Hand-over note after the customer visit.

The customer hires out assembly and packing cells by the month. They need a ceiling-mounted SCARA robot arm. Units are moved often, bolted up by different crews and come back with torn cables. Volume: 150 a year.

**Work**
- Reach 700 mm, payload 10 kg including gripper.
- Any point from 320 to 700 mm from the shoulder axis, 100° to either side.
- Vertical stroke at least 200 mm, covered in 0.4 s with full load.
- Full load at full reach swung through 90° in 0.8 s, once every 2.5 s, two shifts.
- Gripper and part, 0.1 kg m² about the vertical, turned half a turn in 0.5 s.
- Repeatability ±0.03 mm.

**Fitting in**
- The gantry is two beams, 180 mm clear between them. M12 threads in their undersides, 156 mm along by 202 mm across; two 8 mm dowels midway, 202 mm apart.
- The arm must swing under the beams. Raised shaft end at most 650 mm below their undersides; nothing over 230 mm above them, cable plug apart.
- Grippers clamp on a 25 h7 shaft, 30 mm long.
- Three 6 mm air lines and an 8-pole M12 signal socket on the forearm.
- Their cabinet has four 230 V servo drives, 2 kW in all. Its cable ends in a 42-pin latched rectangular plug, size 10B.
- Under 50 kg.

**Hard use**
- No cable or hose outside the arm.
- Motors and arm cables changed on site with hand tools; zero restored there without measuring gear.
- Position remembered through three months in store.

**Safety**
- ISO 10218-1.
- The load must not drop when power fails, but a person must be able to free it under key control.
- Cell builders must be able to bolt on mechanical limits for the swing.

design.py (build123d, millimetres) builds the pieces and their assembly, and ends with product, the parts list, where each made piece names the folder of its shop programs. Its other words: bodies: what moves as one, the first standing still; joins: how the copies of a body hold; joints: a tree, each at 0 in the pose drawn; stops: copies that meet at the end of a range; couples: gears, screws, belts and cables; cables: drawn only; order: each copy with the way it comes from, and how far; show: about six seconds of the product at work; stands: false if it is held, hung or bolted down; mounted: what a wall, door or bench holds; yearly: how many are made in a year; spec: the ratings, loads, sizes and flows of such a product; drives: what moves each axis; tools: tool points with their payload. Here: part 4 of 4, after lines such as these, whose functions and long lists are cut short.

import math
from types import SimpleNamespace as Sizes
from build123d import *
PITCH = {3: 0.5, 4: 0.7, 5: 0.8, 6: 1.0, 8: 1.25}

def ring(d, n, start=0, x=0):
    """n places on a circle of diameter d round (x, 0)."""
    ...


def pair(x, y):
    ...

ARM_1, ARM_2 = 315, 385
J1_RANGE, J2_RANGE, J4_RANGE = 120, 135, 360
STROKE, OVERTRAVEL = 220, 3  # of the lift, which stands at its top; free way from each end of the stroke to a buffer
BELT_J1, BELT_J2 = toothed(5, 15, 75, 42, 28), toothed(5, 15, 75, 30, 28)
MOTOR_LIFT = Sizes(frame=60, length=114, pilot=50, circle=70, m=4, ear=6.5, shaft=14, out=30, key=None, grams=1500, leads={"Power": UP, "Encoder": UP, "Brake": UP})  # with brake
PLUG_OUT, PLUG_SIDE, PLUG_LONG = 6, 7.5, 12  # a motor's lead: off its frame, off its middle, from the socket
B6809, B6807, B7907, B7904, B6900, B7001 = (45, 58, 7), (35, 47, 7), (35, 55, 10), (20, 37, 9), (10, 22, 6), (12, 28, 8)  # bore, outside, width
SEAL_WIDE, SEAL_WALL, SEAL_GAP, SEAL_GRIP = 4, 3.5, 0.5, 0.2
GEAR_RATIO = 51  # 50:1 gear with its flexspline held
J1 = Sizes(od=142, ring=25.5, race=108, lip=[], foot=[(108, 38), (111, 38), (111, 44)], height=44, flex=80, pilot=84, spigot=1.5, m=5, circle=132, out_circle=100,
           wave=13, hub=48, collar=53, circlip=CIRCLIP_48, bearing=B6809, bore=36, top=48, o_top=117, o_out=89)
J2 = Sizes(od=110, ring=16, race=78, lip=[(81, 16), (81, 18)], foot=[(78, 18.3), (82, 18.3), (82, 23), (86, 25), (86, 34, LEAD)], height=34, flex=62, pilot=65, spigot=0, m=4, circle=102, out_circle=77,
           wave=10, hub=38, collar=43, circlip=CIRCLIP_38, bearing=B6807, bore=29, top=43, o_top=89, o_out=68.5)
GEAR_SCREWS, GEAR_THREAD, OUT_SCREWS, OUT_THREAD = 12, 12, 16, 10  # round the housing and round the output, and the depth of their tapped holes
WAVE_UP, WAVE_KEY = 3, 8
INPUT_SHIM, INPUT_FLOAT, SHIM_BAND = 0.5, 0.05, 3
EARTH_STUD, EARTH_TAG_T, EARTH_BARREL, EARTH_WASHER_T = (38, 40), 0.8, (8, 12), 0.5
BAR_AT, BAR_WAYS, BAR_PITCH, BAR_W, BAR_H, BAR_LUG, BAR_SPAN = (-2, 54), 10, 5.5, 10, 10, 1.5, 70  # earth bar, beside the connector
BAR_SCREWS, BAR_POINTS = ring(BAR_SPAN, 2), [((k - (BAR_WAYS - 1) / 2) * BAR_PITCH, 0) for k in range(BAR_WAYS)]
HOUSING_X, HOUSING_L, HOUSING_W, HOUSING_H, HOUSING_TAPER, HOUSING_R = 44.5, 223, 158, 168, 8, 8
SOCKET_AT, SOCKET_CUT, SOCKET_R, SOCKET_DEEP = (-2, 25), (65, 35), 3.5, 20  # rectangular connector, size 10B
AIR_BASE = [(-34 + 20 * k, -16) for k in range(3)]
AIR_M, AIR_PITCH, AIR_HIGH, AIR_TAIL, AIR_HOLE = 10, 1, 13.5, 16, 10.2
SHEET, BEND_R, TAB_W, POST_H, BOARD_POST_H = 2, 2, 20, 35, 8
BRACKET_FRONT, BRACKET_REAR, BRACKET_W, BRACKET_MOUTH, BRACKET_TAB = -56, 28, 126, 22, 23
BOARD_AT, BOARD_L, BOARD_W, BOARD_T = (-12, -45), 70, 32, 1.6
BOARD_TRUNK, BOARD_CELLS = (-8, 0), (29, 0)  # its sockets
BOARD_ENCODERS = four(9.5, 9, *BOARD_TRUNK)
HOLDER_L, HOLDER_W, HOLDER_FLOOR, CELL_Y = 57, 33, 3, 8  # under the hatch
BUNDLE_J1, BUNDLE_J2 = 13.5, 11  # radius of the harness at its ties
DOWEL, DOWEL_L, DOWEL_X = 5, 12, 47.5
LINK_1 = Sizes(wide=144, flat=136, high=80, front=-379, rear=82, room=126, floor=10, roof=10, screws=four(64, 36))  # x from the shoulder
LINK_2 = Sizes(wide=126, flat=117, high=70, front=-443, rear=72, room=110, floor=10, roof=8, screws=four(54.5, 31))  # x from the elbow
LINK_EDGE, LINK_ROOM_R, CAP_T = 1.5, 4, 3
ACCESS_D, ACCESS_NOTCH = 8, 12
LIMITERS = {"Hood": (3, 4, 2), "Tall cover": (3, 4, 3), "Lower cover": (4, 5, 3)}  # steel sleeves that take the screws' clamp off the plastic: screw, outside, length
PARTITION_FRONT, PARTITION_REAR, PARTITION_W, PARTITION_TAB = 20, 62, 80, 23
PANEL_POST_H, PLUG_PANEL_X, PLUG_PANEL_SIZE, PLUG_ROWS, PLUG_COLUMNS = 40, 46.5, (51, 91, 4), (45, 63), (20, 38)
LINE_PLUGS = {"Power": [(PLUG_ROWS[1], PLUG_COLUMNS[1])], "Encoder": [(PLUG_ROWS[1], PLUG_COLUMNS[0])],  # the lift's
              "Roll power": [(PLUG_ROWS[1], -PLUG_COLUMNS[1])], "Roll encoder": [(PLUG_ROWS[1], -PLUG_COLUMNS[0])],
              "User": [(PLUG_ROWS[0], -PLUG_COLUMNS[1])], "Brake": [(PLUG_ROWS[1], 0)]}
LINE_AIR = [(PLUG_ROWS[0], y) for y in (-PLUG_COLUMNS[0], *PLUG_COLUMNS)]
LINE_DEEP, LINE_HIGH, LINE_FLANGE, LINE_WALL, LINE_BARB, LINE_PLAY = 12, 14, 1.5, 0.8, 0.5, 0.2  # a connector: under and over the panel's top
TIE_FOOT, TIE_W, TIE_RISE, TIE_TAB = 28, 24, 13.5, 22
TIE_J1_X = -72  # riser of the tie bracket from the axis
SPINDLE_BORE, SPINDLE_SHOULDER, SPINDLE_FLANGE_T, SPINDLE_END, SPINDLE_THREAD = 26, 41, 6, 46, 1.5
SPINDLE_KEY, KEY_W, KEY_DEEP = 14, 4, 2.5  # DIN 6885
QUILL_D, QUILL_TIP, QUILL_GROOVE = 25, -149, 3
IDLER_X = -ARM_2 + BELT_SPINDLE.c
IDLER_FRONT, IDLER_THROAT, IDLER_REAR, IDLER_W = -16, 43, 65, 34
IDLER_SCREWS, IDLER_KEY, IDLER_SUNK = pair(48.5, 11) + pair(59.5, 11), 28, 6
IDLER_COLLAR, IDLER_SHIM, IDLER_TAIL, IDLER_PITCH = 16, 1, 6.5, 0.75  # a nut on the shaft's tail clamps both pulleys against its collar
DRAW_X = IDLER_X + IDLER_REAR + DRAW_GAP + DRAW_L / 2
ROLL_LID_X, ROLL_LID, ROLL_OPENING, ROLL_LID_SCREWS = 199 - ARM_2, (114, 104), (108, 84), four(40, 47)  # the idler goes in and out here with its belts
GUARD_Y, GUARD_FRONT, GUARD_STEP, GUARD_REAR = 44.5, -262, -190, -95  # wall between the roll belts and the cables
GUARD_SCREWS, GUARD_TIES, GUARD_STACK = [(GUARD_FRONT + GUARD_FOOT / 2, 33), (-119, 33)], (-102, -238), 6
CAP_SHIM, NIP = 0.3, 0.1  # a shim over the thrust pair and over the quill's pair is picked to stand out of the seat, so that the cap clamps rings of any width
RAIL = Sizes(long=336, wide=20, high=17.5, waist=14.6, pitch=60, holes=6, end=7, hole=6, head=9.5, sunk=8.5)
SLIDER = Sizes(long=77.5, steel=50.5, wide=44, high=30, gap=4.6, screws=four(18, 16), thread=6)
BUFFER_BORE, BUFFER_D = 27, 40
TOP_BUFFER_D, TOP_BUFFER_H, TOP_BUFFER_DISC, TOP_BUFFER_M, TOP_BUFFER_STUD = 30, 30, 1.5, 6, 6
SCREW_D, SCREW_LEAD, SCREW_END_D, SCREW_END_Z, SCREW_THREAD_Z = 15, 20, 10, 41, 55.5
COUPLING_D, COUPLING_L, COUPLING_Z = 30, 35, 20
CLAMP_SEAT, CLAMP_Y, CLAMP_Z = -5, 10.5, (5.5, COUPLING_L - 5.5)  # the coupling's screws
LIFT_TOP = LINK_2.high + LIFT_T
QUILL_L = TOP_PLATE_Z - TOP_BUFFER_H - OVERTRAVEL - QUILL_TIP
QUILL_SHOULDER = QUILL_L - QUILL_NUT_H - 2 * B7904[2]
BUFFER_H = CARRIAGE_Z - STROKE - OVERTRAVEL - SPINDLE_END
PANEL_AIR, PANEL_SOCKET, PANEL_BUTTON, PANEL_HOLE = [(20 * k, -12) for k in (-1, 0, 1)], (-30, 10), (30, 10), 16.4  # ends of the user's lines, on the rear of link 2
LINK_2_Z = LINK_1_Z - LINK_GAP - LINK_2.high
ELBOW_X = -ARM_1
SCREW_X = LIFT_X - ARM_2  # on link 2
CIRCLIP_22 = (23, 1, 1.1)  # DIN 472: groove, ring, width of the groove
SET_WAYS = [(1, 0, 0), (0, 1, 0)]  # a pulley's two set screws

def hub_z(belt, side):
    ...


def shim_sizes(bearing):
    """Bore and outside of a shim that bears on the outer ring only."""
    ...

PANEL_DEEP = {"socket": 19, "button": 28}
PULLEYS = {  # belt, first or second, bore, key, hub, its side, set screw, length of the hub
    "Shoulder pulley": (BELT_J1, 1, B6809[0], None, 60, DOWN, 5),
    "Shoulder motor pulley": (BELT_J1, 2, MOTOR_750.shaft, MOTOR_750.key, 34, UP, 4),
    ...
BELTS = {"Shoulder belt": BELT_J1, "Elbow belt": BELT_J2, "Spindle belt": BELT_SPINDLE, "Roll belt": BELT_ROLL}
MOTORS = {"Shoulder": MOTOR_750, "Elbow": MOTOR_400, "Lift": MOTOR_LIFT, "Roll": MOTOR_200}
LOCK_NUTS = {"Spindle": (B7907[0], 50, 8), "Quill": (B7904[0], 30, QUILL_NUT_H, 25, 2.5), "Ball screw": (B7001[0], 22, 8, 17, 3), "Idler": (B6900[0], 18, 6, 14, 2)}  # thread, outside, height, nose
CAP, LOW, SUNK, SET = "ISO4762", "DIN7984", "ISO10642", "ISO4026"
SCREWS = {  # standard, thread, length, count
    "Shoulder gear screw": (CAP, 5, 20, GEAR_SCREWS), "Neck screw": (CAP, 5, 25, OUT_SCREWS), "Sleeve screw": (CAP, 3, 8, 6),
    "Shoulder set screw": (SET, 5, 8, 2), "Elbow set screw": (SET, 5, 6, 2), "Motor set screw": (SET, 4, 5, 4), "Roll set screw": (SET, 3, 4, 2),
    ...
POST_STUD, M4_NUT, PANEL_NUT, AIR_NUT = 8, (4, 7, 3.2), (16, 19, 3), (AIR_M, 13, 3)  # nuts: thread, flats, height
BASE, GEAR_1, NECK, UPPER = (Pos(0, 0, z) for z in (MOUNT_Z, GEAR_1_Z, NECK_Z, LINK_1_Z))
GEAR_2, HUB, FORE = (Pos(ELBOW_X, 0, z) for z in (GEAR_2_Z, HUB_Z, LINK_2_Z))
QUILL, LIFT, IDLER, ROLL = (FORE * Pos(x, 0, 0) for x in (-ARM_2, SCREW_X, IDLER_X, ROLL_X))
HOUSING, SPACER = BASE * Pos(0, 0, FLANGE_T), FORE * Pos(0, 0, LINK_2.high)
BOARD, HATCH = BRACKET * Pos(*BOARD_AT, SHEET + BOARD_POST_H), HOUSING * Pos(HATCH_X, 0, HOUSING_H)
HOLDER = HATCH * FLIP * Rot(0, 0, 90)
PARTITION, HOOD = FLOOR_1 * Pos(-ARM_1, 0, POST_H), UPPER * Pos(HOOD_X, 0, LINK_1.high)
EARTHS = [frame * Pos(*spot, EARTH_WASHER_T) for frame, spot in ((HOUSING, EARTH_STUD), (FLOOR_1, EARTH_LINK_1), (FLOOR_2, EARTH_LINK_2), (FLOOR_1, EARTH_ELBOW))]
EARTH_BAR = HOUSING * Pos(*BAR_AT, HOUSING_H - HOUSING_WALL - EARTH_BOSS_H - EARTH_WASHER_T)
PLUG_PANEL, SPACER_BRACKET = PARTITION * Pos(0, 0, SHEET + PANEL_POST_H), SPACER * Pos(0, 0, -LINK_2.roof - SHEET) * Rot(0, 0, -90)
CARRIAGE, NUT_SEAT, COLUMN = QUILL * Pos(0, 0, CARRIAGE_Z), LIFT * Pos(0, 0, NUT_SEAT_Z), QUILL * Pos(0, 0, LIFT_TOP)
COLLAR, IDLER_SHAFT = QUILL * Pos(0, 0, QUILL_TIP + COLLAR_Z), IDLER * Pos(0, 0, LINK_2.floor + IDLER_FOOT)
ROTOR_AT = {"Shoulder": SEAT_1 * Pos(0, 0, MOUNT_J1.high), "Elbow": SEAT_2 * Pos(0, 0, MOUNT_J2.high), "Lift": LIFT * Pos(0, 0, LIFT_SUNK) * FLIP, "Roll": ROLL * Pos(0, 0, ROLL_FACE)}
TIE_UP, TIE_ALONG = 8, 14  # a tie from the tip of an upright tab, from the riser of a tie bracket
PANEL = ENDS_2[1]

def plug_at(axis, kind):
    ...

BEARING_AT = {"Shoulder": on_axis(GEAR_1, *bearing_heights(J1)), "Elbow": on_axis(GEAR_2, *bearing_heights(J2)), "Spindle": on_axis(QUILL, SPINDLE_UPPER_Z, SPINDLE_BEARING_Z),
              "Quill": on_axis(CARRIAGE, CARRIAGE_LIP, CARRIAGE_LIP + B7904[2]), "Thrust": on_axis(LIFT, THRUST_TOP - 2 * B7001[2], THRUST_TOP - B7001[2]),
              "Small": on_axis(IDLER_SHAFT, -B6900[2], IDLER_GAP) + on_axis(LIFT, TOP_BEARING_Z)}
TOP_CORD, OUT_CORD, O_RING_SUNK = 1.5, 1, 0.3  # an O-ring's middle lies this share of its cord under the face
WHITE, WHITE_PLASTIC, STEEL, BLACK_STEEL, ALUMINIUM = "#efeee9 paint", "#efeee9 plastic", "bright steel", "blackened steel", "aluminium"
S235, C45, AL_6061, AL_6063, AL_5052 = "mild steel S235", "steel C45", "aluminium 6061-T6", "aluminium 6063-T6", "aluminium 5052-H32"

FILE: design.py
MADE = {
    "Base flange": (S235, WHITE), "Base housing": ("aluminium A356", WHITE), "Battery hatch": (AL_5052, WHITE), "Base bracket": ("galvanised steel DX51D", "zinc steel"), "Battery board": ("FR4", "green plastic"),
    "Shoulder input shaft": ("alloy steel 42CrMo4", STEEL), "Shoulder motor mount": (AL_6061, ALUMINIUM), "Tension block": (AL_6061, ALUMINIUM),
    "Neck": (AL_6061, WHITE), "Shoulder cable sleeve": ("acetal (POM)", "white plastic"), "Link 1": (AL_6063, WHITE), "Link 1 cap": (AL_5052, WHITE), "Service lid": (AL_5052, WHITE),
    "Hood": ("PC-ABS V0", WHITE_PLASTIC), "Tie bracket": ("galvanised steel DX51D", "zinc steel"), "Belt partition": ("galvanised steel DX51D", "zinc steel"),
    "Elbow ring": (C45, "zinc steel"), "Elbow input shaft": ("alloy steel 42CrMo4", STEEL), "Elbow motor mount": (AL_6061, ALUMINIUM), "Elbow hub": (AL_6061, WHITE),
    "Elbow cable sleeve": ("acetal (POM)", "white plastic"), "Spacer": (C45, WHITE), "Link 2": (AL_6063, WHITE), "Link 2 cap": (AL_5052, WHITE), "User panel": (AL_5052, WHITE),
    "Tall cover": ("PC-ABS V0", WHITE_PLASTIC), "Lower cover": ("PC-ABS V0", WHITE_PLASTIC), "Spindle housing": (AL_6061, "black anodised"), "Spindle": (C45, BLACK_STEEL),
    "Inner spacer ring": (C45, STEEL), "Stop collar": (C45, BLACK_STEEL), "Idler frame": (AL_6061, ALUMINIUM), "Idler shaft": (C45, STEEL),
    "Roll motor plate": (S235, "zinc steel"), "Lift base": (AL_6061, ALUMINIUM), "Bearing cap": (AL_5052, ALUMINIUM), "Column": (AL_6061, ALUMINIUM),
    "Top plate": (C45, BLACK_STEEL), "Carriage": (AL_6061, ALUMINIUM), "Quill cap": (AL_5052, ALUMINIUM), "Draw block": (AL_6061, ALUMINIUM), "Roll lid": (AL_5052, WHITE),
    "Cable guard": ("galvanised steel DX51D", "zinc steel"), "Carriage shim": ("stainless steel 304", "stainless steel"), "Spacer bracket": ("galvanised steel DX51D", "zinc steel"),
    "Plug panel": ("galvanised steel DX51D", "zinc steel")}


def bought(name, material, finish, grams, threads=(), **words):
    return {"bought": name, "material": material, "finish": finish, "grams": grams, **({"threads": list(threads)} if threads else {}), **words}


def thread(d, z0, z1, pitch=None, male=False, spots=((0, 0),)):
    return [{"male": male, "d": d, "pitch": pitch or PITCH[d], "from": [x, y, z0], "to": [x, y, z1]} for x, y in spots]


def shim_piece(bearing, thick):
    bore, outside = shim_sizes(bearing)
    return bought(f"bearing shim ring {bore} x {outside:g} x {thick}, steel, from a set in steps of 0.05", "steel", STEEL, round(0.07 * outside * thick, 1))


def reducer_pieces(axis, gear, size, torque, grams, output_finish):
    name = f"strain wave reducer, hat type {size}, 50 to 1, {torque} N m, with crossed roller bearing"
    groove, thick, wide, *_ = gear.circlip
    return {f"{axis} reducer housing": bought(name, "alloy steel", BLACK_STEEL, grams[0], thread(gear.m, 0, -GEAR_THREAD, spots=ring(gear.circle, GEAR_SCREWS))),
            f"{axis} reducer output": bought(name, "bearing steel", output_finish, grams[1], thread(gear.m, -gear.height, OUT_THREAD - gear.height, spots=ring(gear.out_circle, OUT_SCREWS))),
            f"{axis} wave generator": bought(name, "bearing steel", STEEL, grams[2]),
            f"{axis} key": bought(f"parallel key DIN6885 A 4 x 4 x {WAVE_KEY}", "steel", STEEL, 0.9),
            f"{axis} circlip": bought(f"shaft circlip DIN 471 {gear.hub} x {thick}, groove {groove} x {wide}", "spring steel", BLACK_STEEL, round(0.16 * gear.hub, 1), flexible=True),
            f"{axis} housing O-ring": {"bought": f"ORING {gear.o_top - TOP_CORD:g}x{TOP_CORD}"}, f"{axis} output O-ring": {"bought": f"ORING {gear.o_out - OUT_CORD:g}x{OUT_CORD}"},
            f"{axis} seal": bought(f"narrow rotary shaft seal {gear.bearing[0]} x {gear.bearing[0] + 2 * SEAL_WALL:g} x {SEAL_WIDE}, single lip, fkm", "rubber FKM", "black rubber", gear.bearing[0] // 10),
            f"{axis} shim": shim_piece(gear.bearing, INPUT_SHIM)}


def motor_pieces(axis, rating):
    motor, name = MOTORS[axis], f"AC servo motor 230 V, {rating}, frame {MOTORS[axis].frame}, multi-turn absolute encoder"
    return {f"{axis} motor stator": bought(name, "aluminium", "black paint", round(0.75 * motor.grams)), f"{axis} motor rotor": bought(name, "alloy steel", STEEL, round(0.25 * motor.grams))}


def bearing_pieces(place, name, grams):
    return {f"{place} bearing {side} ring": bought(name, "bearing steel", STEEL, round(share * grams, 1)) for side, share in (("inner", 0.35), ("outer", 0.65))}


def pulley_piece(belt, which, bore, key, hub, side, set_m, *_):
    teeth, z = (belt.n1, belt.n2)[which - 1], hub_z(belt, side)
    holes_for_screws = [{"male": False, "d": set_m, "pitch": PITCH[set_m], "from": [x * bore / 2, y * bore / 2, z], "to": [x * hub / 2, y * hub / 2, z]} for x, y, _ in SET_WAYS] if set_m else []
    name = f"timing pulley HTD {belt.pitch}M, {teeth} teeth, {belt.width} mm belt, bore {bore}" + (", keyway" if key else "")
    return {"bought": name, "material": "aluminium", "finish": ALUMINIUM, **({"threads": holes_for_screws} if set_m else {})}


def belt_piece(belt):
    name = f"timing belt round-tooth {belt.pitch} mm, {belt.width} wide, endless, {belt.teeth * belt.pitch} long, {belt.teeth} teeth"
    return bought(name, "rubber", "black rubber", round(0.00068 * belt.pitch ** 2 * belt.width * belt.teeth, 1), flexible=True)


def circlip_piece(bore, size, grams):
    return bought(f"bore circlip DIN 472 {bore} x {size[1]}, groove {size[0]} x {size[2]}", "spring steel", BLACK_STEEL, grams, flexible=True)


def lock_nut_piece(place, pitch, grams):
    d, _, high = LOCK_NUTS[place][:3]
    return bought(f"slotted bearing lock nut M{d} x {pitch}, self-locking", "steel", BLACK_STEEL, grams, thread(d, 0, high, pitch))


CONNECTOR_NAME = "heavy rectangular connector size 10B, 42 pins, 10 A 250 V, bulkhead housing with two levers"
BALL_SCREW_NAME, SPLINE_NAME = f"ball screw and nut {SCREW_D} x {SCREW_LEAD}, ends machined, 4.7 kN", f"ball spline {QUILL_D}, hollow shaft h7, {QUILL_L:g} long, flanged nut, 150 N m"
RAIL_NAME = f"profile rail and carriage {RAIL.wide}, standard, {RAIL.long} long, 17.8 kN, light preload, accuracy grade H"
TOP_BUFFER_NAME = f"urethane buffer {TOP_BUFFER_D} x {TOP_BUFFER_H} with stud M{TOP_BUFFER_M} x {TOP_BUFFER_STUD}, 80 Shore A"
LINE_RATINGS = {"Power": "4 poles with leading earth, 9 A 250 V", "Encoder": "7 poles, 1 A 30 V",
                "Roll power": "4 poles with leading earth, 9 A 250 V, second coding", "Roll encoder": "7 poles, 1 A 30 V, second coding", "User": "8 poles, 2 A 30 V", "Brake": "3 poles, 2 A 30 V"}
OUTSIDE_SCREWS = ["Hatch screw", "Lid screw", "Tie screw", "Draw block screw", "Tall cover screw", "Lower cover screw", "Housing screw"]
PIECES = {
    **{name: {"folder": name.lower().replace(" ", "_"), "material": material, "finish": finish} for name, (material, finish) in MADE.items()},
    **{name: {"bought": f"{standard} M{m}x{long}", "finish": "stainless steel" if name in OUTSIDE_SCREWS else BLACK_STEEL} for name, (standard, m, long, _) in SCREWS.items() if standard != LOW},
    **{name: bought(f"low head socket screw {LOW} M{m}x{long}", "stainless steel", "stainless steel", 0.7, thread(m, 0, -long, male=True)) for name, (standard, m, long, _) in SCREWS.items() if standard == LOW},
    **reducer_pieces("Shoulder", J1, 32, 76, (1400, 1300, 330), BLACK_STEEL), **reducer_pieces("Elbow", J2, 25, 39, (580, 580, 150), "chrome"),
    **motor_pieces("Shoulder", "750 W, 2.39 N m"), **motor_pieces("Elbow", "400 W, 1.27 N m"), **motor_pieces("Lift", "400 W, 1.27 N m, 24 V spring brake 1.6 N m"), **motor_pieces("Roll", "200 W, 0.64 N m"),
    **bearing_pieces("Shoulder", "ball bearing 6809-2RS C3, 45 x 58 x 7", 40), **bearing_pieces("Elbow", "ball bearing 6807-2RS C3, 35 x 47 x 7", 29),
    **bearing_pieces("Spindle", "angular contact ball bearing 7907, sealed, 35 x 55 x 10, matched back to back, flush ground, light preload", 75),
    **bearing_pieces("Quill", "angular contact ball bearing 7904, sealed, 20 x 37 x 9, matched back to back, preloaded", 37),
    **bearing_pieces("Small", "BEARING 6900", 10), **bearing_pieces("Thrust", "angular contact ball bearing 7001, 12 x 28 x 8, matched back to back, preloaded", 22),
    **{name: pulley_piece(*size) for name, size in PULLEYS.items()}, **{name: belt_piece(belt) for name, belt in BELTS.items()},
    "Ball screw": bought(BALL_SCREW_NAME, "bearing steel", STEEL, 450, thread(B7001[0], SCREW_THREAD_Z, LIFT_TOP - 2 * B7001[2] + 1, 1, male=True)),
    "Ball nut": bought(BALL_SCREW_NAME, "bearing steel", "grey steel", 200),
    "Spline shaft": bought(SPLINE_NAME, "bearing steel", "chrome", 1275, thread(B7904[0], QUILL_SHOULDER + 2 * B7904[2] - 1, QUILL_L, 1, male=True)),
    "Spline nut": bought(SPLINE_NAME, "bearing steel", "chrome", 400),
    "Coupling": bought(f"jaw coupling {COUPLING_D} x {COUPLING_L}, clamping hubs, bores {MOTOR_LIFT.shaft} and {SCREW_END_D}, 7.5 N m", "aluminium", ALUMINIUM, 48,
                       [{"male": False, "d": 3, "pitch": PITCH[3], "from": [0.5, CLAMP_Y, z], "to": [9, CLAMP_Y, z]} for z in CLAMP_Z]),
    "Rail": bought(RAIL_NAME, "bearing steel", STEEL, 745), "Rail block": bought(RAIL_NAME, "bearing steel", "grey steel", 300, thread(5, SLIDER.high, SLIDER.high - SLIDER.thread, spots=SLIDER.screws)),
    "Bottom buffer": bought(f"urethane spring tube {BUFFER_BORE} x {BUFFER_D} x {BUFFER_H:g}, 80 Shore A", "rubber", "#c8781e rubber", 47),
    "Top buffer": bought(TOP_BUFFER_NAME, "rubber", "#c8781e rubber", 24),
    "Top buffer stud": bought(TOP_BUFFER_NAME, "steel", "zinc steel", 10, thread(TOP_BUFFER_M, 0, TOP_BUFFER_STUD, male=True)),
    "Thrust shim": shim_piece(B7001, CAP_SHIM), "Quill shim": shim_piece(B7904, CAP_SHIM),
    **{f"{cover} sleeve": bought(f"compression limiter for M{m}, {outside} x {long}, split", "spring steel", "zinc steel", 0.1) for cover, (m, outside, long) in LIMITERS.items()},
    "Idler circlip": circlip_piece(B6900[1], CIRCLIP_22, 1.1), "Idler lock nut": lock_nut_piece("Idler", IDLER_PITCH, 6),
    "Idler shim": bought(f"shim ring {B6900[0]} x {IDLER_COLLAR} x {IDLER_SHIM}, steel, DIN 988", "steel", STEEL, 1),
    "Spindle lock nut": lock_nut_piece("Spindle", SPINDLE_THREAD, 58), "Quill lock nut": lock_nut_piece("Quill", 1, 25), "Ball screw lock nut": lock_nut_piece("Ball screw", 1, 12),
    "Spindle key": bought(f"parallel key DIN6885 A 4 x 4 x {SPINDLE_KEY}", "steel", STEEL, 1.7), "Idler key": bought(f"parallel key DIN6885 A 4 x 4 x {IDLER_KEY}", "steel", STEEL, 3.4),
    "Dowel": {"bought": f"ISO2338 {DOWEL}x{DOWEL_L}"}, "Washer": {"bought": "ISO7089 M5"}, "Jack nut": {"bought": "ISO4032 M4"}, "Connector nut": {"bought": "ISO4032 M4"},
    **{name: bought(f"male-female hexagon standoff M4 x {high}", "brass", "nickel", round(0.32 * high), thread(4, 0, -POST_STUD, male=True) + thread(4, high, high - 10))
       for name, high in (("Post", POST_H), ("Panel post", PANEL_POST_H))},
    "Board post": {"bought": f"STANDOFF M3x{SHEET + BOARD_POST_H}"}, "Clinch nut": {"bought": "CLINCH M3"},
    "Connector housing": bought(CONNECTOR_NAME, "aluminium", "#b9b6ae paint", 60),
    "Connector insert": bought(CONNECTOR_NAME, "PC", "#c9c2b0 plastic", 70), "Connector lever": bought(CONNECTOR_NAME, "stainless steel", "stainless steel", 18),
    "Air fitting": bought(f"bulkhead push-in fitting for 6 mm tube, M{AIR_M} x {AIR_PITCH}", "brass", "brass", 15, thread(AIR_M, 0, -8, AIR_PITCH, male=True)),
    "Air nut": bought(f"bulkhead nut M{AIR_M} x {AIR_PITCH}", "brass", "brass", 1.7, thread(AIR_M, 0, AIR_NUT[2], AIR_PITCH)),
    "User socket": bought("circular connector M12 A, 8 pins, panel, front mount", "brass", "nickel", 16, thread(16, 0, -15, 1.5, male=True)),
    "Socket nut": bought("panel nut M16 x 1.5", "brass", "nickel", 3, thread(16, 0, PANEL_NUT[2], 1.5)),
    "Brake button": bought("panel push button 16 mm with protective collar, momentary, 24 V 2 A", "stainless steel", "stainless steel", 14, thread(16, 0, -15, 1, male=True)),
    "Button nut": bought("panel nut M16 x 1", "brass", "nickel", 3, thread(16, 0, PANEL_NUT[2], 1)),
    "Motor power plug": bought("servo motor power plug, angled, 4 poles with leading earth, keyed, latching, 15 A 250 V", "PBT-GF30", "black plastic", 8),
    "Motor encoder plug": bought("servo motor encoder plug, angled, 7 poles, screened, keyed, latching, 1 A 30 V", "PBT-GF30", "black plastic", 6),
    "Motor brake plug": bought("servo motor brake plug, angled, 2 poles, keyed, latching, 1 A 30 V", "PBT-GF30", "black plastic", 4),
    **{f"{kind} line {half}": bought(f"wire-to-wire connector for a panel, keyed, latching, {rating}", "PA6", "black plastic", 2) for kind, rating in LINE_RATINGS.items() for half in ("socket", "plug")},
    "Earth bar": bought(f"earth bar, {BAR_WAYS} push-in points for 0.5 to 2.5 mm2, with two fixing lugs", "copper", "tin", 35),
    "Cell holder": bought("cell holder for two AA cells side by side, common minus, three leads", "PP", "black plastic", 9), "Cell": bought("lithium cell ER14505, 3.6 V 2400 mAh, primary", "steel", "#6a3d9a plastic", 18),
    "Earth terminal": bought("flag ring terminal M4, 1.5 mm2", "copper", "tin", 1.5), "Earth washer": bought("toothed lock washer DIN 6797 A 4.3", "spring steel", "zinc steel", 0.1),
    "Access plug": bought(f"hole plug {ACCESS_D}, push fit", "TPE", "white plastic", 0.3),
    **{f"{place} tie": bought(f"cable tie 4.8 x {long}, nylon, 220 N", "PA6", "black plastic", 0.8, flexible=True) for place, long in (("Shoulder", 200), ("Elbow", 160), ("Forearm", 160), ("Guard", 120))}}


def some(name, first, last=None):
    """Copies first to last of a piece; with one number, that one."""
    return [f"{name}-{k}" for k in range(first, (last or first) + 1)]


def each(*names):
    """All copies of these screws, and the first copy of other pieces."""
    return [copy for name in names for copy in some(name, 1, SCREWS[name][3] if name in SCREWS else 1)]


def rings(place, k):
    return [f"{place} bearing {side} ring-{k}" for side in ("inner", "outer")]


def plugs_of(axis):
    return [f"Motor {kind.lower()} plug-{1 if kind == 'Brake' else list(MOTORS).index(axis) + 1}" for kind in MOTORS[axis].leads]


def line_halves(half):
    return [copy for kind, spots in LINE_PLUGS.items() for copy in some(f"{kind} line {half}", 1, len(spots))]


def earth(k):
    return [f"Earth {name}-{k}" for name in ("washer", "terminal", "screw")]


# ---------------------------------------------------------------- what moves as one
BODIES = {
    "base": each("Base flange"),

    "shoulder rotor": each("Shoulder motor rotor", "Shoulder motor pulley") + some("Motor set screw", 1, 2),
    "shoulder input": each("Shoulder wave generator", "Shoulder input shaft", "Shoulder key", "Shoulder circlip", "Shoulder pulley", "Shoulder set screw") + some("Shoulder bearing inner ring", 1, 2),
    "upper arm": each("Shoulder reducer output", "Shoulder output O-ring", "Neck", "Neck screw", "Dowel", "Shoulder cable sleeve", "Link 1", "Link 1 screw", "Blanking screw", "Service lid", "Hood", "Hood screw", "Tie bracket",
                      "Belt partition", "Plug panel", "Elbow tie", "Elbow ring", "Elbow reducer housing", "Elbow housing O-ring", "Elbow gear screw", "Elbow bearing outer ring", "Elbow shim", "Elbow seal", "Elbow belt",
                      "Elbow motor mount", "Elbow motor stator", "Elbow motor screw")
    + ["Shoulder bearing outer ring-2", "Shoulder seal-2", "Shoulder tie-2", "Tension block-2", "Jack screw-2", "Jack nut-2"] + some("Sleeve screw", 1, 3) + some("Link 1 cap", 1, 2) + some("End cap screw", 1, 8)
    + some("Lid screw", 1, 4) + some("Access plug", 1, 6) + some("Hood sleeve", 1, 4) + some("Tie screw", 1, 2) + some("Post", 5, 6) + some("Post screw", 5, 6) + some("Washer", 5, 8) + some("Mount screw", 5, 8)
    + some("Block screw", 3, 4) + plugs_of("Elbow") + some("Clinch nut", 1, 2) + earth(2) + earth(4)
    + some("Panel post", 1, 2) + some("Air fitting", 7, 9) + some("Air nut", 7, 9) + line_halves("socket") + line_halves("plug"),
    "elbow rotor": each("Elbow motor rotor", "Elbow motor pulley") + some("Motor set screw", 3, 4),
    "elbow input": each("Elbow wave generator", "Elbow input shaft", "Elbow key", "Elbow circlip", "Elbow pulley", "Elbow set screw") + some("Elbow bearing inner ring", 1, 2),
    "forearm": each("Elbow reducer output", "Elbow output O-ring", "Elbow hub", "Elbow cable sleeve", "Spacer", "Spacer screw", "Link 2", "Link 2 screw", "Link 2 cap", "User panel", "User socket", "Socket nut",
                    "Brake button", "Button nut", "Forearm tie", "Guard tie", "Cable guard", "Tall cover", "Tall cover screw", "Lower cover", "Lower cover screw", "Spindle housing", "Spindle housing screw",
                    "Spindle belt", "Idler frame", "Idler screw", "Idler circlip", "Draw block", "Draw block screw", "Draw screw", "Roll belt", "Roll motor plate", "Roll plate screw", "Roll motor stator",
                    "Roll motor screw", "Roll lid", "Lift motor stator", "Lift motor screw", "Lift base", "Lift base screw", "Bearing cap", "Bearing cap screw", "Column", "Column screw", "Rail", "Rail screw",
                    "Thrust shim", "Top plate", "Top buffer", "Top buffer stud", "Spacer bracket")
    + ["Elbow bearing outer ring-2", "Elbow seal-2", "Service lid-2", "Elbow tie-2"] + some("Dowel", 2, 5) + some("Sleeve screw", 4, 6) + some("End cap screw", 9, 16) + some("Lid screw", 5, 12) + some("Tie screw", 3, 4)
    + some("Air fitting", 4, 6) + plugs_of("Lift") + plugs_of("Roll") + some("Washer", 9, 16) + some("Spindle bearing outer ring", 1, 2) + some("Small bearing outer ring", 1, 3) + some("Thrust bearing outer ring", 1, 2)
    + some("Tall cover sleeve", 1, 4) + some("Lower cover sleeve", 1, 4) + some("Access plug", 7, 9) + some("Air nut", 4, 6) + some("Clinch nut", 3, 4) + earth(3),
    "lift rotor": each("Lift motor rotor", "Coupling", "Coupling screw", "Ball screw", "Ball screw lock nut") + some("Thrust bearing inner ring", 1, 2) + ["Small bearing inner ring-3"],
    "carriage": each("Carriage", "Rail block", "Carriage shim", "Carriage screw", "Ball nut", "Ball nut screw", "Quill shim", "Quill cap", "Quill cap screw", "Bottom buffer") + some("Quill bearing outer ring", 1, 2),
    "roll rotor": each("Roll motor rotor", "Roll motor pulley", "Roll set screw"),
    "idler": each("Idler shaft", "Idler key", "Idler shim", "Idler lock nut", "Small idler pulley", "Large idler pulley") + some("Small bearing inner ring", 1, 2),
    "spindle": each("Spindle", "Inner spacer ring", "Spindle key", "Spindle pulley", "Spindle lock nut", "Spline nut", "Spline nut screw") + some("Spindle bearing inner ring", 1, 2),
    "quill": each("Spline shaft", "Stop collar", "Collar screw", "Quill lock nut") + some("Quill bearing inner ring", 1, 2)}

PRESSED = {  # into or onto each piece
    "Base flange-1": ["Shoulder seal-1"], "Neck-1": ["Shoulder seal-2", "Dowel-1"], "Shoulder input shaft-1": some("Shoulder bearing inner ring", 1, 2),
    "Elbow ring-1": ["Elbow seal-1"], "Elbow hub-1": ["Elbow seal-2"], "Elbow input shaft-1": some("Elbow bearing inner ring", 1, 2),
    "Spacer-1": ["Dowel-2"], "Column-1": some("Dowel", 3, 4), "Lift base-1": ["Dowel-5"], "Link 1-1": some("Access plug", 1, 6), "Link 2-1": some("Access plug", 7, 9),
    "Idler shaft-1": ["Small bearing inner ring-2"], "Ball screw-1": ["Small bearing inner ring-3"],
    "Spindle housing-1": some("Spindle bearing outer ring", 1, 2), "Carriage-1": some("Quill bearing outer ring", 1, 2),
    "Base bracket-1": some("Board post", 1, 4), "Tie bracket-1": some("Clinch nut", 1, 2), "Cable guard-1": some("Clinch nut", 3, 4),
    **{f"{cover}-1": some(f"{cover} sleeve", 1, 4) for cover in LIMITERS},
    # A motor plug is pushed onto its socket and held by its own latch
    **{f"{axis} motor stator-1": plugs_of(axis) for axis in MOTORS}}
JOINS = [[copy, holder, "press"] for holder, held in PRESSED.items() for copy in held] + [
    ["Coupling-1", "Lift motor rotor-1", "clamp"], ["Coupling-1", "Ball screw-1", "clamp"], ["Stop collar-1", "Spline shaft-1", "clamp"],
    ["Bottom buffer-1", "Carriage-1", "glue"],
    ["Cell-1", "Cell holder-1", "snap"], ["Cell-2", "Cell holder-1", "snap"], *[[copy, "Plug panel-1", "snap"] for copy in line_halves("socket")],
    ["Shoulder tie-1", "Base bracket-1", "tie"], ["Shoulder tie-2", "Tie bracket-1", "tie"], ["Elbow tie-1", "Belt partition-1", "tie"], ["Elbow tie-2", "Spacer bracket-1", "tie"],
    ["Forearm tie-1", "Cable guard-1", "tie"], ["Guard tie-1", "Cable guard-1", "tie"]]


def point(frame, *offset):
    return [round(v, 3) for v in (frame * Pos(*offset)).position]


def joint(name, kind, on, moves, frame, *limits):
    return {"name": name, "type": kind, "on": on, "moves": moves, "at": point(frame, 0, 0, 0), "axis": [0, 0, 1], **({"range": list(limits)} if limits else {})}


def belted(follower, driver, small, large, belt):
    return {"follows": follower, "drive": driver, "between": each(small, large), "belt": f"{belt}-1"}


# The cabinet's safety-rated limiting (ISO 10218-1, 5.12.3) bounds shoulder, elbow and roll. Shoulder and elbow have threads for stop blocks besides,
# and their setting pins lock them whenever the robot is carried, mounted or serviced without power. The lift ends on its buffers.
LIFT_RANGE = (-STROKE - OVERTRAVEL, OVERTRAVEL)
JOINTS = [
    joint("shoulder", "hinge", "base", "upper arm", NECK, -J1_RANGE, J1_RANGE), joint("elbow", "hinge", "upper arm", "forearm", HUB, -J2_RANGE, J2_RANGE),
    joint("lift", "slide", "forearm", "carriage", NUT_SEAT, *LIFT_RANGE), joint("roll", "hinge", "carriage", "quill", CARRIAGE, -J4_RANGE, J4_RANGE),
    joint("shoulder input", "hinge", "base", "shoulder input", GEAR_1), joint("shoulder rotor", "hinge", "base", "shoulder rotor", ROTOR_AT["Shoulder"]),
    joint("elbow input", "hinge", "upper arm", "elbow input", GEAR_2), joint("elbow rotor", "hinge", "upper arm", "elbow rotor", ROTOR_AT["Elbow"]),
    joint("lift rotor", "hinge", "forearm", "lift rotor", BEARING_AT["Thrust"][1]), joint("spindle", "hinge", "forearm", "spindle", QUILL),
    joint("idler", "hinge", "forearm", "idler", IDLER_SHAFT), joint("roll rotor", "hinge", "forearm", "roll rotor", ROTOR_AT["Roll"])]
STOPS = [{"joint": "lift", "at": LIFT_RANGE[0], "between": each("Bottom buffer", "Spindle")}, {"joint": "lift", "at": LIFT_RANGE[1], "between": each("Spline shaft", "Top buffer")}]
COUPLES = [
    *[{"follows": f"{axis.lower()} input", "drive": axis.lower(), "ratio": GEAR_RATIO, "between": each(f"{axis} wave generator", f"{axis} reducer output"), "unit": True} for axis in ("Shoulder", "Elbow")],
    *[belted(f"{axis.lower()} rotor", f"{axis.lower()} input", f"{axis} motor pulley", f"{axis} pulley", f"{axis} belt") for axis in ("Shoulder", "Elbow")],
    {"follows": "lift rotor", "drive": "lift", "ratio": -360 / SCREW_LEAD, "between": each("Ball screw", "Ball nut"), "unit": True},
    {"follows": "spindle", "drive": "roll", "ratio": 1, "between": each("Spline nut", "Spline shaft")},
    belted("idler", "spindle", "Small idler pulley", "Spindle pulley", "Spindle belt"), belted("roll rotor", "idler", "Roll motor pulley", "Large idler pulley", "Roll belt")]


def drive(axis, rated, peak, speed, brake=False):
    return {"joint": axis.lower(), "by": each(f"{axis} motor stator", f"{axis} motor rotor"), "rated": rated, "peak": peak, "speed": speed, "brake": brake}


# ---------------------------------------------------------------- order of assembly
ABOVE, BELOW, FRONT, REAR, LEFT, RIGHT = [0, 0, 1], [0, 0, -1], [-1, 0, 0], [1, 0, 0], [0, -1, 0], [0, 1, 0]


def put(what, way=None, travel=40):
    names = each(what) if isinstance(what, str) else what
    return {"put": names, "from": way, "travel": travel} if way else {"put": names}


def laid(what, how):
    return {**put(what), "in_place": how}


def slid(what, *moves):
    return {**put(what), "path": list(moves)}


def group(name, *steps):
    return {"group": name, "steps": list(steps)}


def bench(name, way, travel, *steps):
    """A group that is built aside, and its way in."""
    return [group(name, *steps), put([f"@{name}"], way, travel)]


def pulley_steps(name, way, set_screws):
    return [put(name, way), put(set_screws[:1], REAR, 15), put(set_screws[1:], RIGHT, 15)]


def gear_steps(axis):
    """Both bearings are pressed onto the input shaft by their inner rings; the outer rings then slide into their seats. The shim is picked from the measured stack."""
    return bench(f"{axis.lower()} gear", BELOW, 70, put(each(f"{axis} reducer housing", f"{axis} reducer output", f"{axis} wave generator")),
                 *bench(f"{axis.lower()} shaft", BELOW, 100, put(f"{axis} input shaft"), put(f"{axis} key", REAR, 10)),
                 put(f"{axis} circlip", ABOVE, 85), put(rings(axis, 1), ABOVE, 55), put(rings(axis, 2), BELOW, 20), put(f"{axis} shim", ABOVE, 50),
                 put(f"{axis} housing O-ring", ABOVE, 60), put(f"{axis} output O-ring", BELOW, 25))


def motor_of(axis):
    return each(f"{axis} motor stator", f"{axis} motor rotor")


def belt_drive_steps(axis, k):
    """Motor on its mount, belt, and the jack screw that tightens it; k counts the two joints."""
    return [group(f"{axis.lower()} jack", put([f"Tension block-{k}"]), put([f"Jack nut-{k}"], FRONT, 8), put([f"Jack screw-{k}"], FRONT, 30)),
            slid([f"@{axis.lower()} jack"], [0, 0, 2], [0, 5, 0], [0, 0, 80]), put(some("Block screw", 2 * k - 1, 2 * k), ABOVE, 20),
            *bench(f"{axis.lower()} drive", ABOVE, 80, put(motor_of(axis)), *pulley_steps(f"{axis} motor pulley", BELOW, some("Motor set screw", 2 * k - 1, 2 * k)),
                   put(f"{axis} motor mount", BELOW, 50), put(f"{axis} motor screw", ABOVE, 20)),
            laid(f"{axis} belt", "wound"), put(some("Washer", 4 * k - 3, 4 * k), ABOVE, 10), put(some("Mount screw", 4 * k - 3, 4 * k), ABOVE, 25)]


def earth_steps(k, travel):
    return [put([copy], ABOVE, travel) for copy in earth(k)]


def clinched_steps(piece, k, travel):
    """A sheet piece with its clinch nuts, slid into a link from the rear; k counts the links."""
    return [group(piece.lower(), put(piece), put(some("Clinch nut", 2 * k - 1, 2 * k), ABOVE, 15)), slid([f"@{piece.lower()}"], [0, 0, 2], [travel, 0, 0]),
            put(some("Tie screw", 2 * k - 1, 2 * k), BELOW, 20)]


def cover_steps(cover, way, travel, reach):
    return [*bench(cover.lower(), way, travel, put(cover), put(some(f"{cover} sleeve", 1, 4), [-v for v in way], 8)), put(f"{cover} screw", way, reach)]


def cap_steps(cap, way, first):
    return [put([cap], way, 40), put(some("End cap screw", first, first + 3), way, 15)]


IDLER_WAY = IDLER_X + IDLER_REAR + 1.5 - ROLL_LID_X - ROLL_OPENING[0] / 2  # the idler's slide from the opening to its place
# The idler stays loose at the front of its slots until the spindle's and the roll motor's pulleys are in; then the draw screw pulls it back.
# The lift is aligned at the bottom of its stroke: the carriage's shim is picked until the quill runs free in its spline nut, the cheek's screws are tightened, and then the ball nut's.
# Screws go in with medium thread lock, but for the earth screws, the hatch's screws in their bare countersinks, the belts' adjusting screws, and those of the three PC-ABS covers.
ORDER = [
    put("Base flange"), put("Shoulder seal", BELOW, 25), *gear_steps("Shoulder"), put("Shoulder gear screw", ABOVE, 30),
    *bench("neck", BELOW, 30, put("Neck"), put(["Shoulder seal-2"], ABOVE, 20), put("Dowel", BELOW, 15)),
    put("Neck screw", BELOW, 70), put("Shoulder cable sleeve", BELOW, 160), put(some("Sleeve screw", 1, 3), BELOW, 12),
    *pulley_steps("Shoulder pulley", ABOVE, each("Shoulder set screw")), *belt_drive_steps("Shoulder", 1), put(plugs_of("Shoulder"), FRONT, 15),
    *earth_steps(1, 15), put(some("Post", 1, 4), ABOVE, 15), *bench("base bracket", ABOVE, 20, put("Base bracket"), put(some("Board post", 1, 4), BELOW, 12)),
    put(some("Post screw", 1, 4), ABOVE, 15), put("Battery board", ABOVE, 15), put("Board screw", ABOVE, 12),

    *bench("upper arm", BELOW, 20, put("Link 1"), put("Blanking screw", BELOW, 12), *clinched_steps("Tie bracket", 1, 200), *earth_steps(2, 80), *earth_steps(4, 80),
           *bench("elbow", BELOW, 60, put("Elbow ring"), put("Elbow seal", BELOW, 25), *gear_steps("Elbow"), *pulley_steps("Elbow pulley", ABOVE, each("Elbow set screw"))),
           put("Elbow gear screw", ABOVE, 100), *belt_drive_steps("Elbow", 2), put(plugs_of("Elbow"), REAR, 15),
           put(some("Post", 5, 6), ABOVE, 80), put("Belt partition", ABOVE, 50), put(some("Panel post", 1, 2), ABOVE, 45),
           *bench("plug panel", ABOVE, 30, put("Plug panel"), put(some("Air fitting", 7, 9), ABOVE, 25), put(some("Air nut", 7, 9), BELOW, 20),
                  *[put(list(halves), ABOVE, 20) for halves in zip(line_halves("socket"), line_halves("plug"))]), put(some("Post screw", 5, 6), ABOVE, 15)),
    put("Link 1 screw", BELOW, 100),
    *bench("hub", BELOW, 90, put("Elbow hub"), put(["Elbow seal-2"], ABOVE, 25), put("Elbow cable sleeve", BELOW, 115), put(some("Sleeve screw", 4, 6), BELOW, 12)),
    *bench("spacer", BELOW, 35, put("Spacer"), put(["Dowel-2"], BELOW, 15)),
    slid(some("Spacer screw", 1, 8), [0, 0, -30], [0, 100, 0]), slid(some("Spacer screw", 9, 16), [0, 0, -30], [0, -100, 0]),

    *bench("forearm", BELOW, 20, put("Link 2"), slid("Roll motor plate", [0, 0, -2], [-270, 0, 0]), put(some("Washer", 9, 12), ABOVE, 10), put("Roll plate screw", ABOVE, 20),
           *clinched_steps("Cable guard", 2, 340), *[slid([copy], [0, 0, 1], [30, 0, 0]) for copy in earth(3)[:2]], put(["Earth screw-3"], ABOVE, 70),
           group("idler", put("Idler frame"), put(rings("Small", 1), ABOVE, 55), put("Idler shim", FRONT, 30),
                 *bench("second stage", FRONT, 40, put("Small idler pulley"), laid("Spindle belt", "wound")), *bench("first stage", FRONT, 310, put("Large idler pulley"), laid("Roll belt", "wound")),
                 *bench("idler shaft", ABOVE, 60, put("Idler shaft"), put("Idler key", REAR, 10), put(rings("Small", 2), ABOVE, 15)), put("Idler circlip", ABOVE, 10), put("Idler lock nut", BELOW, 15)),
           slid(["@idler"], [0, 0, 0.5], [-IDLER_WAY, 0, 0], [0, 0, -65]), put(some("Washer", 13, 16), BELOW, 10), put("Idler screw", BELOW, 20),
           slid("Draw block", [0, 0, 1], [-DRAW_X, 0, 0], [0, 0, -35]), put("Draw block screw", BELOW, 25), put("Draw screw", REAR, 35),
           *bench("spindle", BELOW, 55, put("Spindle housing"), put(rings("Spindle", 2), BELOW, 30), put("Inner spacer ring", ABOVE, 30), put(rings("Spindle", 1), ABOVE, 20),
                  put("Spindle", BELOW, 85), put("Spindle key", REAR, 10)),
           put("Spindle housing screw", BELOW, 45), put("Spindle pulley", ABOVE, 60), put("Spindle lock nut", ABOVE, 40),
           *bench("roll drive", ABOVE, 45, put(motor_of("Roll")), *pulley_steps("Roll motor pulley", BELOW, each("Roll set screw"))), put("Roll motor screw", ABOVE, 20),
           put(plugs_of("Roll"), RIGHT, 15), *bench("lift drive", BELOW, 60, put(motor_of("Lift")), put("Coupling", ABOVE, 20), put(["Coupling screw-1"], FRONT, 25)),
           put("Lift motor screw", BELOW, 20), put(plugs_of("Lift"), RIGHT, 15),
           *bench("lift", ABOVE, 60, put("Lift base"), put(rings("Thrust", 1), ABOVE, 25), put(rings("Thrust", 2), ABOVE, 20), put("Thrust shim", ABOVE, 10), put("Bearing cap", ABOVE, 10),
                  put("Bearing cap screw", ABOVE, 15), put(["Dowel-5"], BELOW, 15),
                  *bench("column", ABOVE, 20, put("Column"), put(some("Dowel", 3, 4), BELOW, 15), put("Rail", LEFT, 20), put("Rail screw", LEFT, 30), put("Rail block", ABOVE, 95)),
                  put(some("Column screw", 1, 3), BELOW, 25),
                  put("Carriage shim", LEFT, 10),
                  *bench("carriage", LEFT, 50, put("Carriage"), put(rings("Quill", 1), ABOVE, 35), put(rings("Quill", 2), ABOVE, 25), put("Quill shim", ABOVE, 15), put("Quill cap", ABOVE, 15),
                         put("Quill cap screw", ABOVE, 15), put("Bottom buffer", BELOW, 20)),
                  put("Carriage screw", LEFT, 20), *bench("ball screw", ABOVE, 360, put(each("Ball screw", "Ball nut")), put(rings("Small", 3), ABOVE, 12)),
                  put("Ball nut screw", ABOVE, 25), put("Ball screw lock nut", BELOW, 30)),
           put("Lift base screw", ABOVE, 20), put(["Coupling screw-2"], FRONT, 180), put(each("Spline shaft", "Spline nut"), BELOW, 420), put("Spline nut screw", BELOW, 15), put("Quill lock nut", ABOVE, 20),
           *bench("top plate", ABOVE, 35, put("Top plate"), put(each("Top buffer", "Top buffer stud"), BELOW, 12)), put(some("Column screw", 4, 6), ABOVE, 25),
           put("Stop collar", BELOW, 55), put("Collar screw", LEFT, 35)),
    put(some("Link 2 screw", 4, 16), BELOW, 90), slid("Spacer bracket", [0, 0, -30], [0, 25, 0], [0, 0, -60]), put(some("Link 2 screw", 1, 3), BELOW, 90),

    laid("Shoulder tie", "tied"), laid(["Shoulder tie-2"], "tied"), laid("Elbow tie", "tied"), laid(["Elbow tie-2"], "tied"), laid("Forearm tie", "tied"), laid("Guard tie", "tied"),
    *bench("base housing", ABOVE, 145, put("Base housing"), put(each("Connector housing", "Connector insert") + some("Connector lever", 1, 2), ABOVE, 30),
           slid(["Connector nut-1", "Connector nut-4"], [0, 0, 0.3], [15, 0, 0]), slid(some("Connector nut", 2, 3), [0, 0, 0.3], [-15, 0, 0]), put("Connector screw", BELOW, 15),
           put(some("Air fitting", 1, 3), ABOVE, 25), put(some("Air nut", 1, 3), BELOW, 20), put(some("Earth washer", 5, 6), BELOW, 10), put("Earth bar", BELOW, 15), put("Earth bar screw", BELOW, 15)),
    slid(["Housing screw-1", "Housing screw-3", "Housing screw-5"], [0, 0, -35], [0, 70, 0]), slid(["Housing screw-2", "Housing screw-4", "Housing screw-6"], [0, 0, -35], [0, -70, 0]),
    *bench("hatch", ABOVE, 25, put("Battery hatch"), put("Cell holder", BELOW, 20), put("Holder screw", BELOW, 25), put(some("Cell", 1, 2), BELOW, 20)), put("Hatch screw", ABOVE, 12),
    put(some("Access plug", 1, 4) + some("Access plug", 7, 8), ABOVE, 10), put(some("Access plug", 5, 6) + ["Access plug-9"], BELOW, 10),
    *cover_steps("Hood", ABOVE, 62, 15), *cap_steps("Link 1 cap-1", FRONT, 1), *cap_steps("Link 1 cap-2", REAR, 5),
    group("user panel", put("User panel"), put(some("Air fitting", 4, 6), REAR, 25), put(each("User socket", "Brake button"), REAR, 35), put(each("Socket nut", "Button nut"), FRONT, 35),
          put(some("Air nut", 4, 6), FRONT, 20)),
    *cap_steps("@user panel", REAR, 13), *cap_steps("Link 2 cap-1", FRONT, 9), put(some("Service lid", 1, 2) + each("Roll lid"), BELOW, 10), put("Lid screw", BELOW, 15),
    *cover_steps("Lower cover", BELOW, 118, 20), *cover_steps("Tall cover", ABOVE, 340, 30)]

# ---------------------------------------------------------------- harness
LINES = {"power": (6, "#e8741c plastic"), "encoder": (5, "#2f8f4e plastic"), "user": (5, "black rubber"), "air": (6, "#3b7fd4 plastic"), "wire": (3, "#c0281e plastic"), "earth": (3, "#b5c41e plastic"),
         "core": (2, "#b5c41e plastic")}
BEND = 3.4  # radius of a bend, in diameters
LANES_J1 = ring(18.4, 9) + [(0, 0)] + pair(11.3, 4.1)  # places of the lines in each sleeve
LANES_J2 = ring(16, 8)[:2] + ring(16, 8)[3:] + [(0, 0), (1.6, 9.3), (-1.6, 9.3)]
BUNDLE_1_Z = LINK_1.floor + TIE_RISE + BUNDLE_J1
BESIDE_Y, BESIDE_Z = (35.5, 42), (50.5, 56.5, 62)  # the lines pass each side of the elbow motor, and rise into the plug panel
LOOPS = [(127, 72, 118), (120, 79, 111)]  # outer and inner service loops beside the shoulder motor: upper run, lower run, far end
LOOP_X, LOOP_Y = 48, (44.5, 51, 57.5, 64)
DUCT_Y, DROP_Y = GUARD_Y + GUARD_STACK / 2, 39  # behind the cable guard; where the lift's leads go down through the floor
BOARD_PLUG_H = 6


def corner(body, frame, *offset):
    return body, (frame * Pos(*offset)).position


def cable(kind, corners):
    """A line along straight runs, each corner rounded."""
    d, finish = LINES[kind]
    runs = [(b[1] - a[1]).normalized() for a, b in zip(corners, corners[1:])]
    through = [(*corners[0], runs[0])]
    for (body, p), before, after in zip(corners[1:], runs, runs[1:]):
        half = math.radians(before.get_angle(after)) / 2
        if half < 0.01:
            through.append((body, p, after))
            continue
        back = BEND * d * math.tan(half)
        middle = [(body, p + (after - before).normalized() * (BEND * d * (1 / math.cos(half) - 1)), (before + after).normalized())] if half > 0.35 else []
        through += [(body, p - before * back, before), *middle, (body, p + after * back, after)]
    through.append((*corners[-1], runs[-1]))
    return {"d": d, "finish": finish, "through": [[body, [round(v, 2) for v in p], [round(v, 4) for v in way]] for body, p, way in through]}


def in_base(*offset):
    return corner("base", HOUSING, *offset)


def from_connector(x, y):
    return in_base(SOCKET_AT[0] + x, SOCKET_AT[1] + y, HOUSING_H - SOCKET_DEEP)


def looped(start, side, lane, inner=0):
    """From the housing's roof through a service loop, which lets the housing be lifted clear of the motor with its lines connected."""
    (high, low, far), y = LOOPS[inner], side * LOOP_Y[lane]
    return [start, in_base(start[1].X, start[1].Y, high), in_base(LOOP_X, y, high), in_base(far, y, high), in_base(far, y, low), in_base(LOOP_X, y, low)]


def from_board(spot, rise):
    return [corner("base", BOARD, *spot, BOARD_T + BOARD_PLUG_H + z) for z in (0, rise)]


def from_bar(way, drop=0):
    return corner("base", EARTH_BAR, *BAR_POINTS[way], -BAR_H - drop)


def to_bar(line, way):
    """An earth core or the screens' drain wire, which turns off where its cable's jacket ends at the connector, for a point of its own on the bar."""
    start, rise = line[1] + Vector(0, 3.5, 0), from_bar(way, 9)
    return [("base", start), ("base", Vector(start.X, start.Y, rise[1].Z)), rise, from_bar(way)]


def from_plug(body, axis, kind, straight):
    return [corner(body, plug_at(axis, kind), PLUG_OUT, 0, -PLUG_LONG - z) for z in (0, straight)]


def through_shoulder(lane, above):
    """Down the shoulder's sleeve from a height over its upper tie, and on to the tie in link 1."""
    x, y = LANES_J1[lane]
    tie = POST_H + BRACKET_TAB - TIE_UP
    return [in_base(x, y, tie + above), in_base(x, y, tie), corner("upper arm", UPPER, x, y, BUNDLE_1_Z - x), corner("upper arm", UPPER, TIE_J1_X - 5, y, BUNDLE_1_Z - x)]


def to_plug_panel(spot, deep=LINE_DEEP):
    """Past the elbow motor, and up into a socket or fitting."""
    (x, y), motor = spot, BELT_J2.c - ARM_1
    level = PLUG_ROWS.index(x) if y else 2
    beside, z = math.copysign(BESIDE_Y[abs(y) == PLUG_COLUMNS[1]], y), BESIDE_Z[level]
    return [corner("upper arm", UPPER, *p) for p in ((motor + 62, beside, z), (motor - (35, 25, 18)[level], beside, z), (x - ARM_1, y, z))] + [corner("upper arm", PLUG_PANEL, x, y, SHEET - deep)]


def through_elbow(lane):
    """Down the elbow's sleeve from its upper tie to its lower one."""
    return [corner("upper arm", PARTITION, *LANES_J2[lane], PARTITION_TAB - TIE_UP), corner("forearm", SPACER, *LANES_J2[lane], PARTITION_TAB - TIE_UP - LINK_2.roof - SHEET)]


def from_plug_panel(spot, lane, first, second, high=LINE_HIGH):
    """From a plug or fitting in an arch, whose corners stand so high over the panel, and down through the elbow."""
    return [corner("upper arm", PLUG_PANEL, *p) for p in ((*spot, SHEET + high), (*spot, first), (*LANES_J2[lane], second))] + through_elbow(lane)


def along_guard(z, until):
    return [corner("forearm", FORE, x, DUCT_Y, z) for x in (GUARD_REAR + 11, GUARD_TIES[0], until)]


def to_forearm_motor(axis, kind, lane, z):
    """From the foot of the spacer behind the cable guard, and up to the roll motor or down to the lift motor."""
    (u, v), end = LANES_J2[lane], from_plug("forearm", axis, kind, 0)[0]
    x, y = end[1].X - ELBOW_X, end[1].Y
    last = [(x, y, z)] if axis == "Roll" else [(x, DROP_Y, z), (x, DROP_Y, -8), (x, y, -40)]
    behind = along_guard(z, GUARD_STEP - 4 if axis == "Roll" else GUARD_FRONT - 2)
    return [corner("forearm", FORE, u, v, z), corner("forearm", FORE, -41, v, z), *behind, *[corner("forearm", FORE, *p) for p in last], end]


def to_panel(lane, spot, deep):
    end = corner("forearm", PANEL, *spot, CAP_T - deep)
    return [corner("forearm", FORE, *LANES_J2[lane], end[1].Z - LINK_2_Z), corner("forearm", PANEL, *spot, CAP_T - deep - 12), end]


def to_earth(body, k, high):
    return [corner(body, EARTHS[k], 0, EARTH_BARREL[0], z) for z in (high, EARTH_BARREL[1])]


def harness():
    air = [looped(in_base(x, y, HOUSING_H - AIR_TAIL), -1, lane) for (x, y), lane in zip(AIR_BASE, (3, 1, 0))]
    outer, inner = (low - (POST_H + BRACKET_TAB - TIE_UP) for _, low, _ in LOOPS)  # the loops' lower runs over the tie
    encoder = [from_board(spot, rise) for spot, rise in zip(BOARD_ENCODERS, (48, 63, 43, 44))]
    shoulder, elbow, lift, roll, trunk, frame = (from_connector(*spot) for spot in ((25, -11), (-18, -9), (-9, 9), (9, -2), (-27, -8), (-29, 8)))
    (lift_power,), (lift_encoder,), (roll_power,), (roll_encoder,), (user,), (brake,) = LINE_PLUGS.values()
    button = [(PANEL_BUTTON[0] + side, PANEL_BUTTON[1]) for side in (-3, 3)]  # its terminals
    spur = [corner("forearm", PANEL, *button[1], CAP_T - PANEL_DEEP["button"] - z) for z in (0, 10)] + [corner("forearm", FORE, 0, DUCT_Y, 22.5), *along_guard(22.5, GUARD_FRONT - 2)]
    spur += [corner("forearm", FORE, SCREW_X, DROP_Y, z) for z in (22.5, -4)] + from_plug("forearm", "Lift", "Brake", 6)[::-1]
    lead = [corner("base", HOLDER, HOLDER_L / 2 + x, -CELL_Y, 9) for x in (0, 28)]
    spare = [corner("base", HATCH, x, -56.5, z) for x, z in ((CELL_Y, -108), (-25, -108), (-25, -68))]  # lets the hatch be lifted with its cells connected
    bond = to_earth("upper arm", 3, 72)[::-1] + [corner("upper arm", PARTITION, *LANES_J2[9], 37.5), *through_elbow(9), corner("forearm", FORE, *LANES_J2[9], LINK_2.floor + 24)]
    rise = [in_base(LOOP_X - 25, -LOOP_Y[1], z) for z in (LOOPS[1][1], LOOPS[0][0] + 13)]
    in_base_and_link_1 = [
        cable("power", looped(shoulder, -1, 1, 1) + rise + from_plug("base", "Shoulder", "Power", 34)[::-1]),
        cable("encoder", encoder[3] + from_plug("base", "Shoulder", "Encoder", 18)[::-1]),
        cable("power", looped(elbow, 1, 2) + through_shoulder(9, outer) + [corner("upper arm", UPPER, -112, -PLUG_SIDE, 50)] + from_plug("upper arm", "Elbow", "Power", 30.5)[::-1]),
        cable("encoder", encoder[1] + through_shoulder(4, 60) + [corner("upper arm", UPPER, -112, PLUG_SIDE, 57)] + from_plug("upper arm", "Elbow", "Encoder", 53.5)[::-1]),
        cable("power", looped(lift, 1, 3) + through_shoulder(3, outer) + to_plug_panel(lift_power)),
        cable("encoder", encoder[0] + through_shoulder(2, 35) + to_plug_panel(lift_encoder)),
        cable("power", looped(roll, 1, 1) + through_shoulder(6, outer) + to_plug_panel(roll_power)),
        cable("encoder", encoder[2] + through_shoulder(5, 40) + to_plug_panel(roll_encoder)),
        cable("user", looped(from_connector(14, -10), 1, 0) + through_shoulder(7, outer) + to_plug_panel(user)),
        cable("air", air[0] + through_shoulder(8, outer) + to_plug_panel(LINE_AIR[0], AIR_TAIL)),
        cable("air", air[1] + through_shoulder(0, outer) + to_plug_panel(LINE_AIR[1], AIR_TAIL)),
        cable("air", air[2] + through_shoulder(1, outer) + to_plug_panel(LINE_AIR[2], AIR_TAIL)),
        cable("wire", looped(from_connector(0, -4), 1, 0, 1) + through_shoulder(11, inner) + to_plug_panel(brake)),
        cable("user", looped(trunk, -1, 0, 1) + from_board(BOARD_TRUNK, 26)[::-1]),
        cable("wire", lead + spare + from_board(BOARD_CELLS, 47)[::-1])]
    in_forearm = [
        cable("power", from_plug_panel(lift_power, 2, 40, 47) + to_forearm_motor("Lift", "Power", 2, 27.5)),
        cable("encoder", from_plug_panel(lift_encoder, 5, 45, 33) + to_forearm_motor("Lift", "Encoder", 5, 18)),
        cable("power", from_plug_panel(roll_power, 4, 42, 39) + to_forearm_motor("Roll", "Power", 4, 48)),
        cable("encoder", from_plug_panel(roll_encoder, 3, 43, 39) + to_forearm_motor("Roll", "Encoder", 3, 42)),
        cable("user", from_plug_panel(user, 0, 46, 16) + to_panel(0, PANEL_SOCKET, PANEL_DEEP["socket"])),
        cable("air", from_plug_panel(LINE_AIR[0], 6, 45, 30, AIR_HIGH) + to_panel(6, PANEL_AIR[0], AIR_TAIL)),
        cable("air", from_plug_panel(LINE_AIR[1], 7, 42, 37, AIR_HIGH) + to_panel(7, PANEL_AIR[1], AIR_TAIL)),
        cable("air", from_plug_panel(LINE_AIR[2], 1, 47, 27, AIR_HIGH) + to_panel(1, PANEL_AIR[2], AIR_TAIL)),
        cable("wire", from_plug_panel(brake, 8, 29, 34) + to_panel(8, button[0], PANEL_DEEP["button"])),
        cable("wire", spur)]
    earthing = [
        cable("earth", [frame, ("base", frame[1] - Vector(0, 0, 10.5)), from_bar(0, 12), from_bar(0)]),
        *[cable("core", to_bar(line, way)) for line, way in ((trunk, 1), (elbow, 2), (lift, 3), (roll, 6), (shoulder, 9))],
        cable("earth", looped(from_bar(8), 1, 2, 1)[:-1] + to_earth("base", 0, LOOPS[1][1])),
        cable("earth", looped(from_bar(5), 1, 3, 1) + through_shoulder(10, inner) + to_earth("upper arm", 1, 24)),
        cable("earth", bond + to_earth("forearm", 2, 23.5))]
    return in_base_and_link_1 + in_forearm + earthing


# Supply rails; drives, brake output and stop circuit are in the controller's cabinet, behind the base's connector.
#   230 V three-phase from four servo drives: shoulder 4.2 A (12.6 peak), elbow and lift 2.6 A (7.8), roll 1.6 A (4.8); each by its own power cable with an earth core.
#     The cabinet's breaker and each drive's current limit protect them; the shoulder's phases take two of the connector's pins each.
#   24 V 0.3 A from the brake output: by a cable of its own to the guarded button on the user panel, and on to the lift motor's brake plug. The button feeds the brake from a third core,
#     which is live only while the cabinet's key switch stands at "release brake" and the drives are off.
#   5 V 0.15 A from each drive's encoder input: every encoder has its own supply pair, data pair and screen, in the trunk, across the battery board and in its own cable.
#   3.6 V 1 mA from two lithium cells: through the board's diodes and its 0.1 A fuse, by a further pair in each encoder's cable; the encoders keep their count with the power off.
#   24 V 1 A and six signals from the controller's I/O: by the user cable to the socket on the user panel. Air at 6 bar: three tubes to the user panel.
#   Earth: by one wire from the connector's frame to the earth bar. The four motors' earth cores, the encoder screens' drain wire and the bonds of base flange and link 1 have a point each on it,
#     and its screws earth the base housing. Link 2 is bonded to link 1 across the elbow. Each bond ends under a screw of its own, on bare metal.
#   The cabinet's stop button gives a category 1 stop: the drives brake all axes within their ranges, then the brake drops and the torque is taken off.
#     If the mains or a drive fails, relays short the motors' windings, which brake the arm.
CABLES = harness()

product = {
    "name": "Ceiling-mounted SCARA robot, 700 mm reach, 10 kg",
    "yearly": 150,
    "pieces": PIECES,
    "bodies": BODIES,
    "joins": JOINS,
    "joints": JOINTS,
    "stops": STOPS,
    "couples": COUPLES,
    # The drives' current limits set the peaks: to what the reducers bear at shoulder and elbow, and the belts at the roll. The lift's peak tilts the rail's block with 47 of its 200 N m.
    # The speeds are those of one axis alone. The controller lowers them with payload and stroke, to keep the tilt on the elbow's bearing under its 258 N m.
    "drives": [drive("Shoulder", 76, 216, 350), drive("Elbow", 39, 98, 550), drive("Lift", 350, 500, 1400, brake=True), drive("Roll", 5.2, 9, 1800)],
    "tools": [{"on": "Spline shaft-1", "at": point(QUILL, 0, 0, QUILL_TIP), "payload_kg": 10}],
    "cables": CABLES,
    "order": ORDER,
    "show": [{"move": {"shoulder": 45, "elbow": 70, "roll": -115}, "seconds": 1.2}, {"move": {"lift": -200}, "seconds": 0.6}, {"move": {"lift": 0}, "seconds": 0.6},
             {"move": {"shoulder": -50, "elbow": -75, "roll": 305}, "seconds": 1.6}, {"move": {"lift": -STROKE}, "seconds": 0.6}, {"move": {"lift": 0}, "seconds": 0.6},
             {"move": {"shoulder": 0, "elbow": 0, "roll": 0}, "seconds": 1.2}],
    "stands": False,
    "mounted": ["Base flange-1"],
    "spec": {"grams": 43000, "volts": 230, "watts": 1750}}
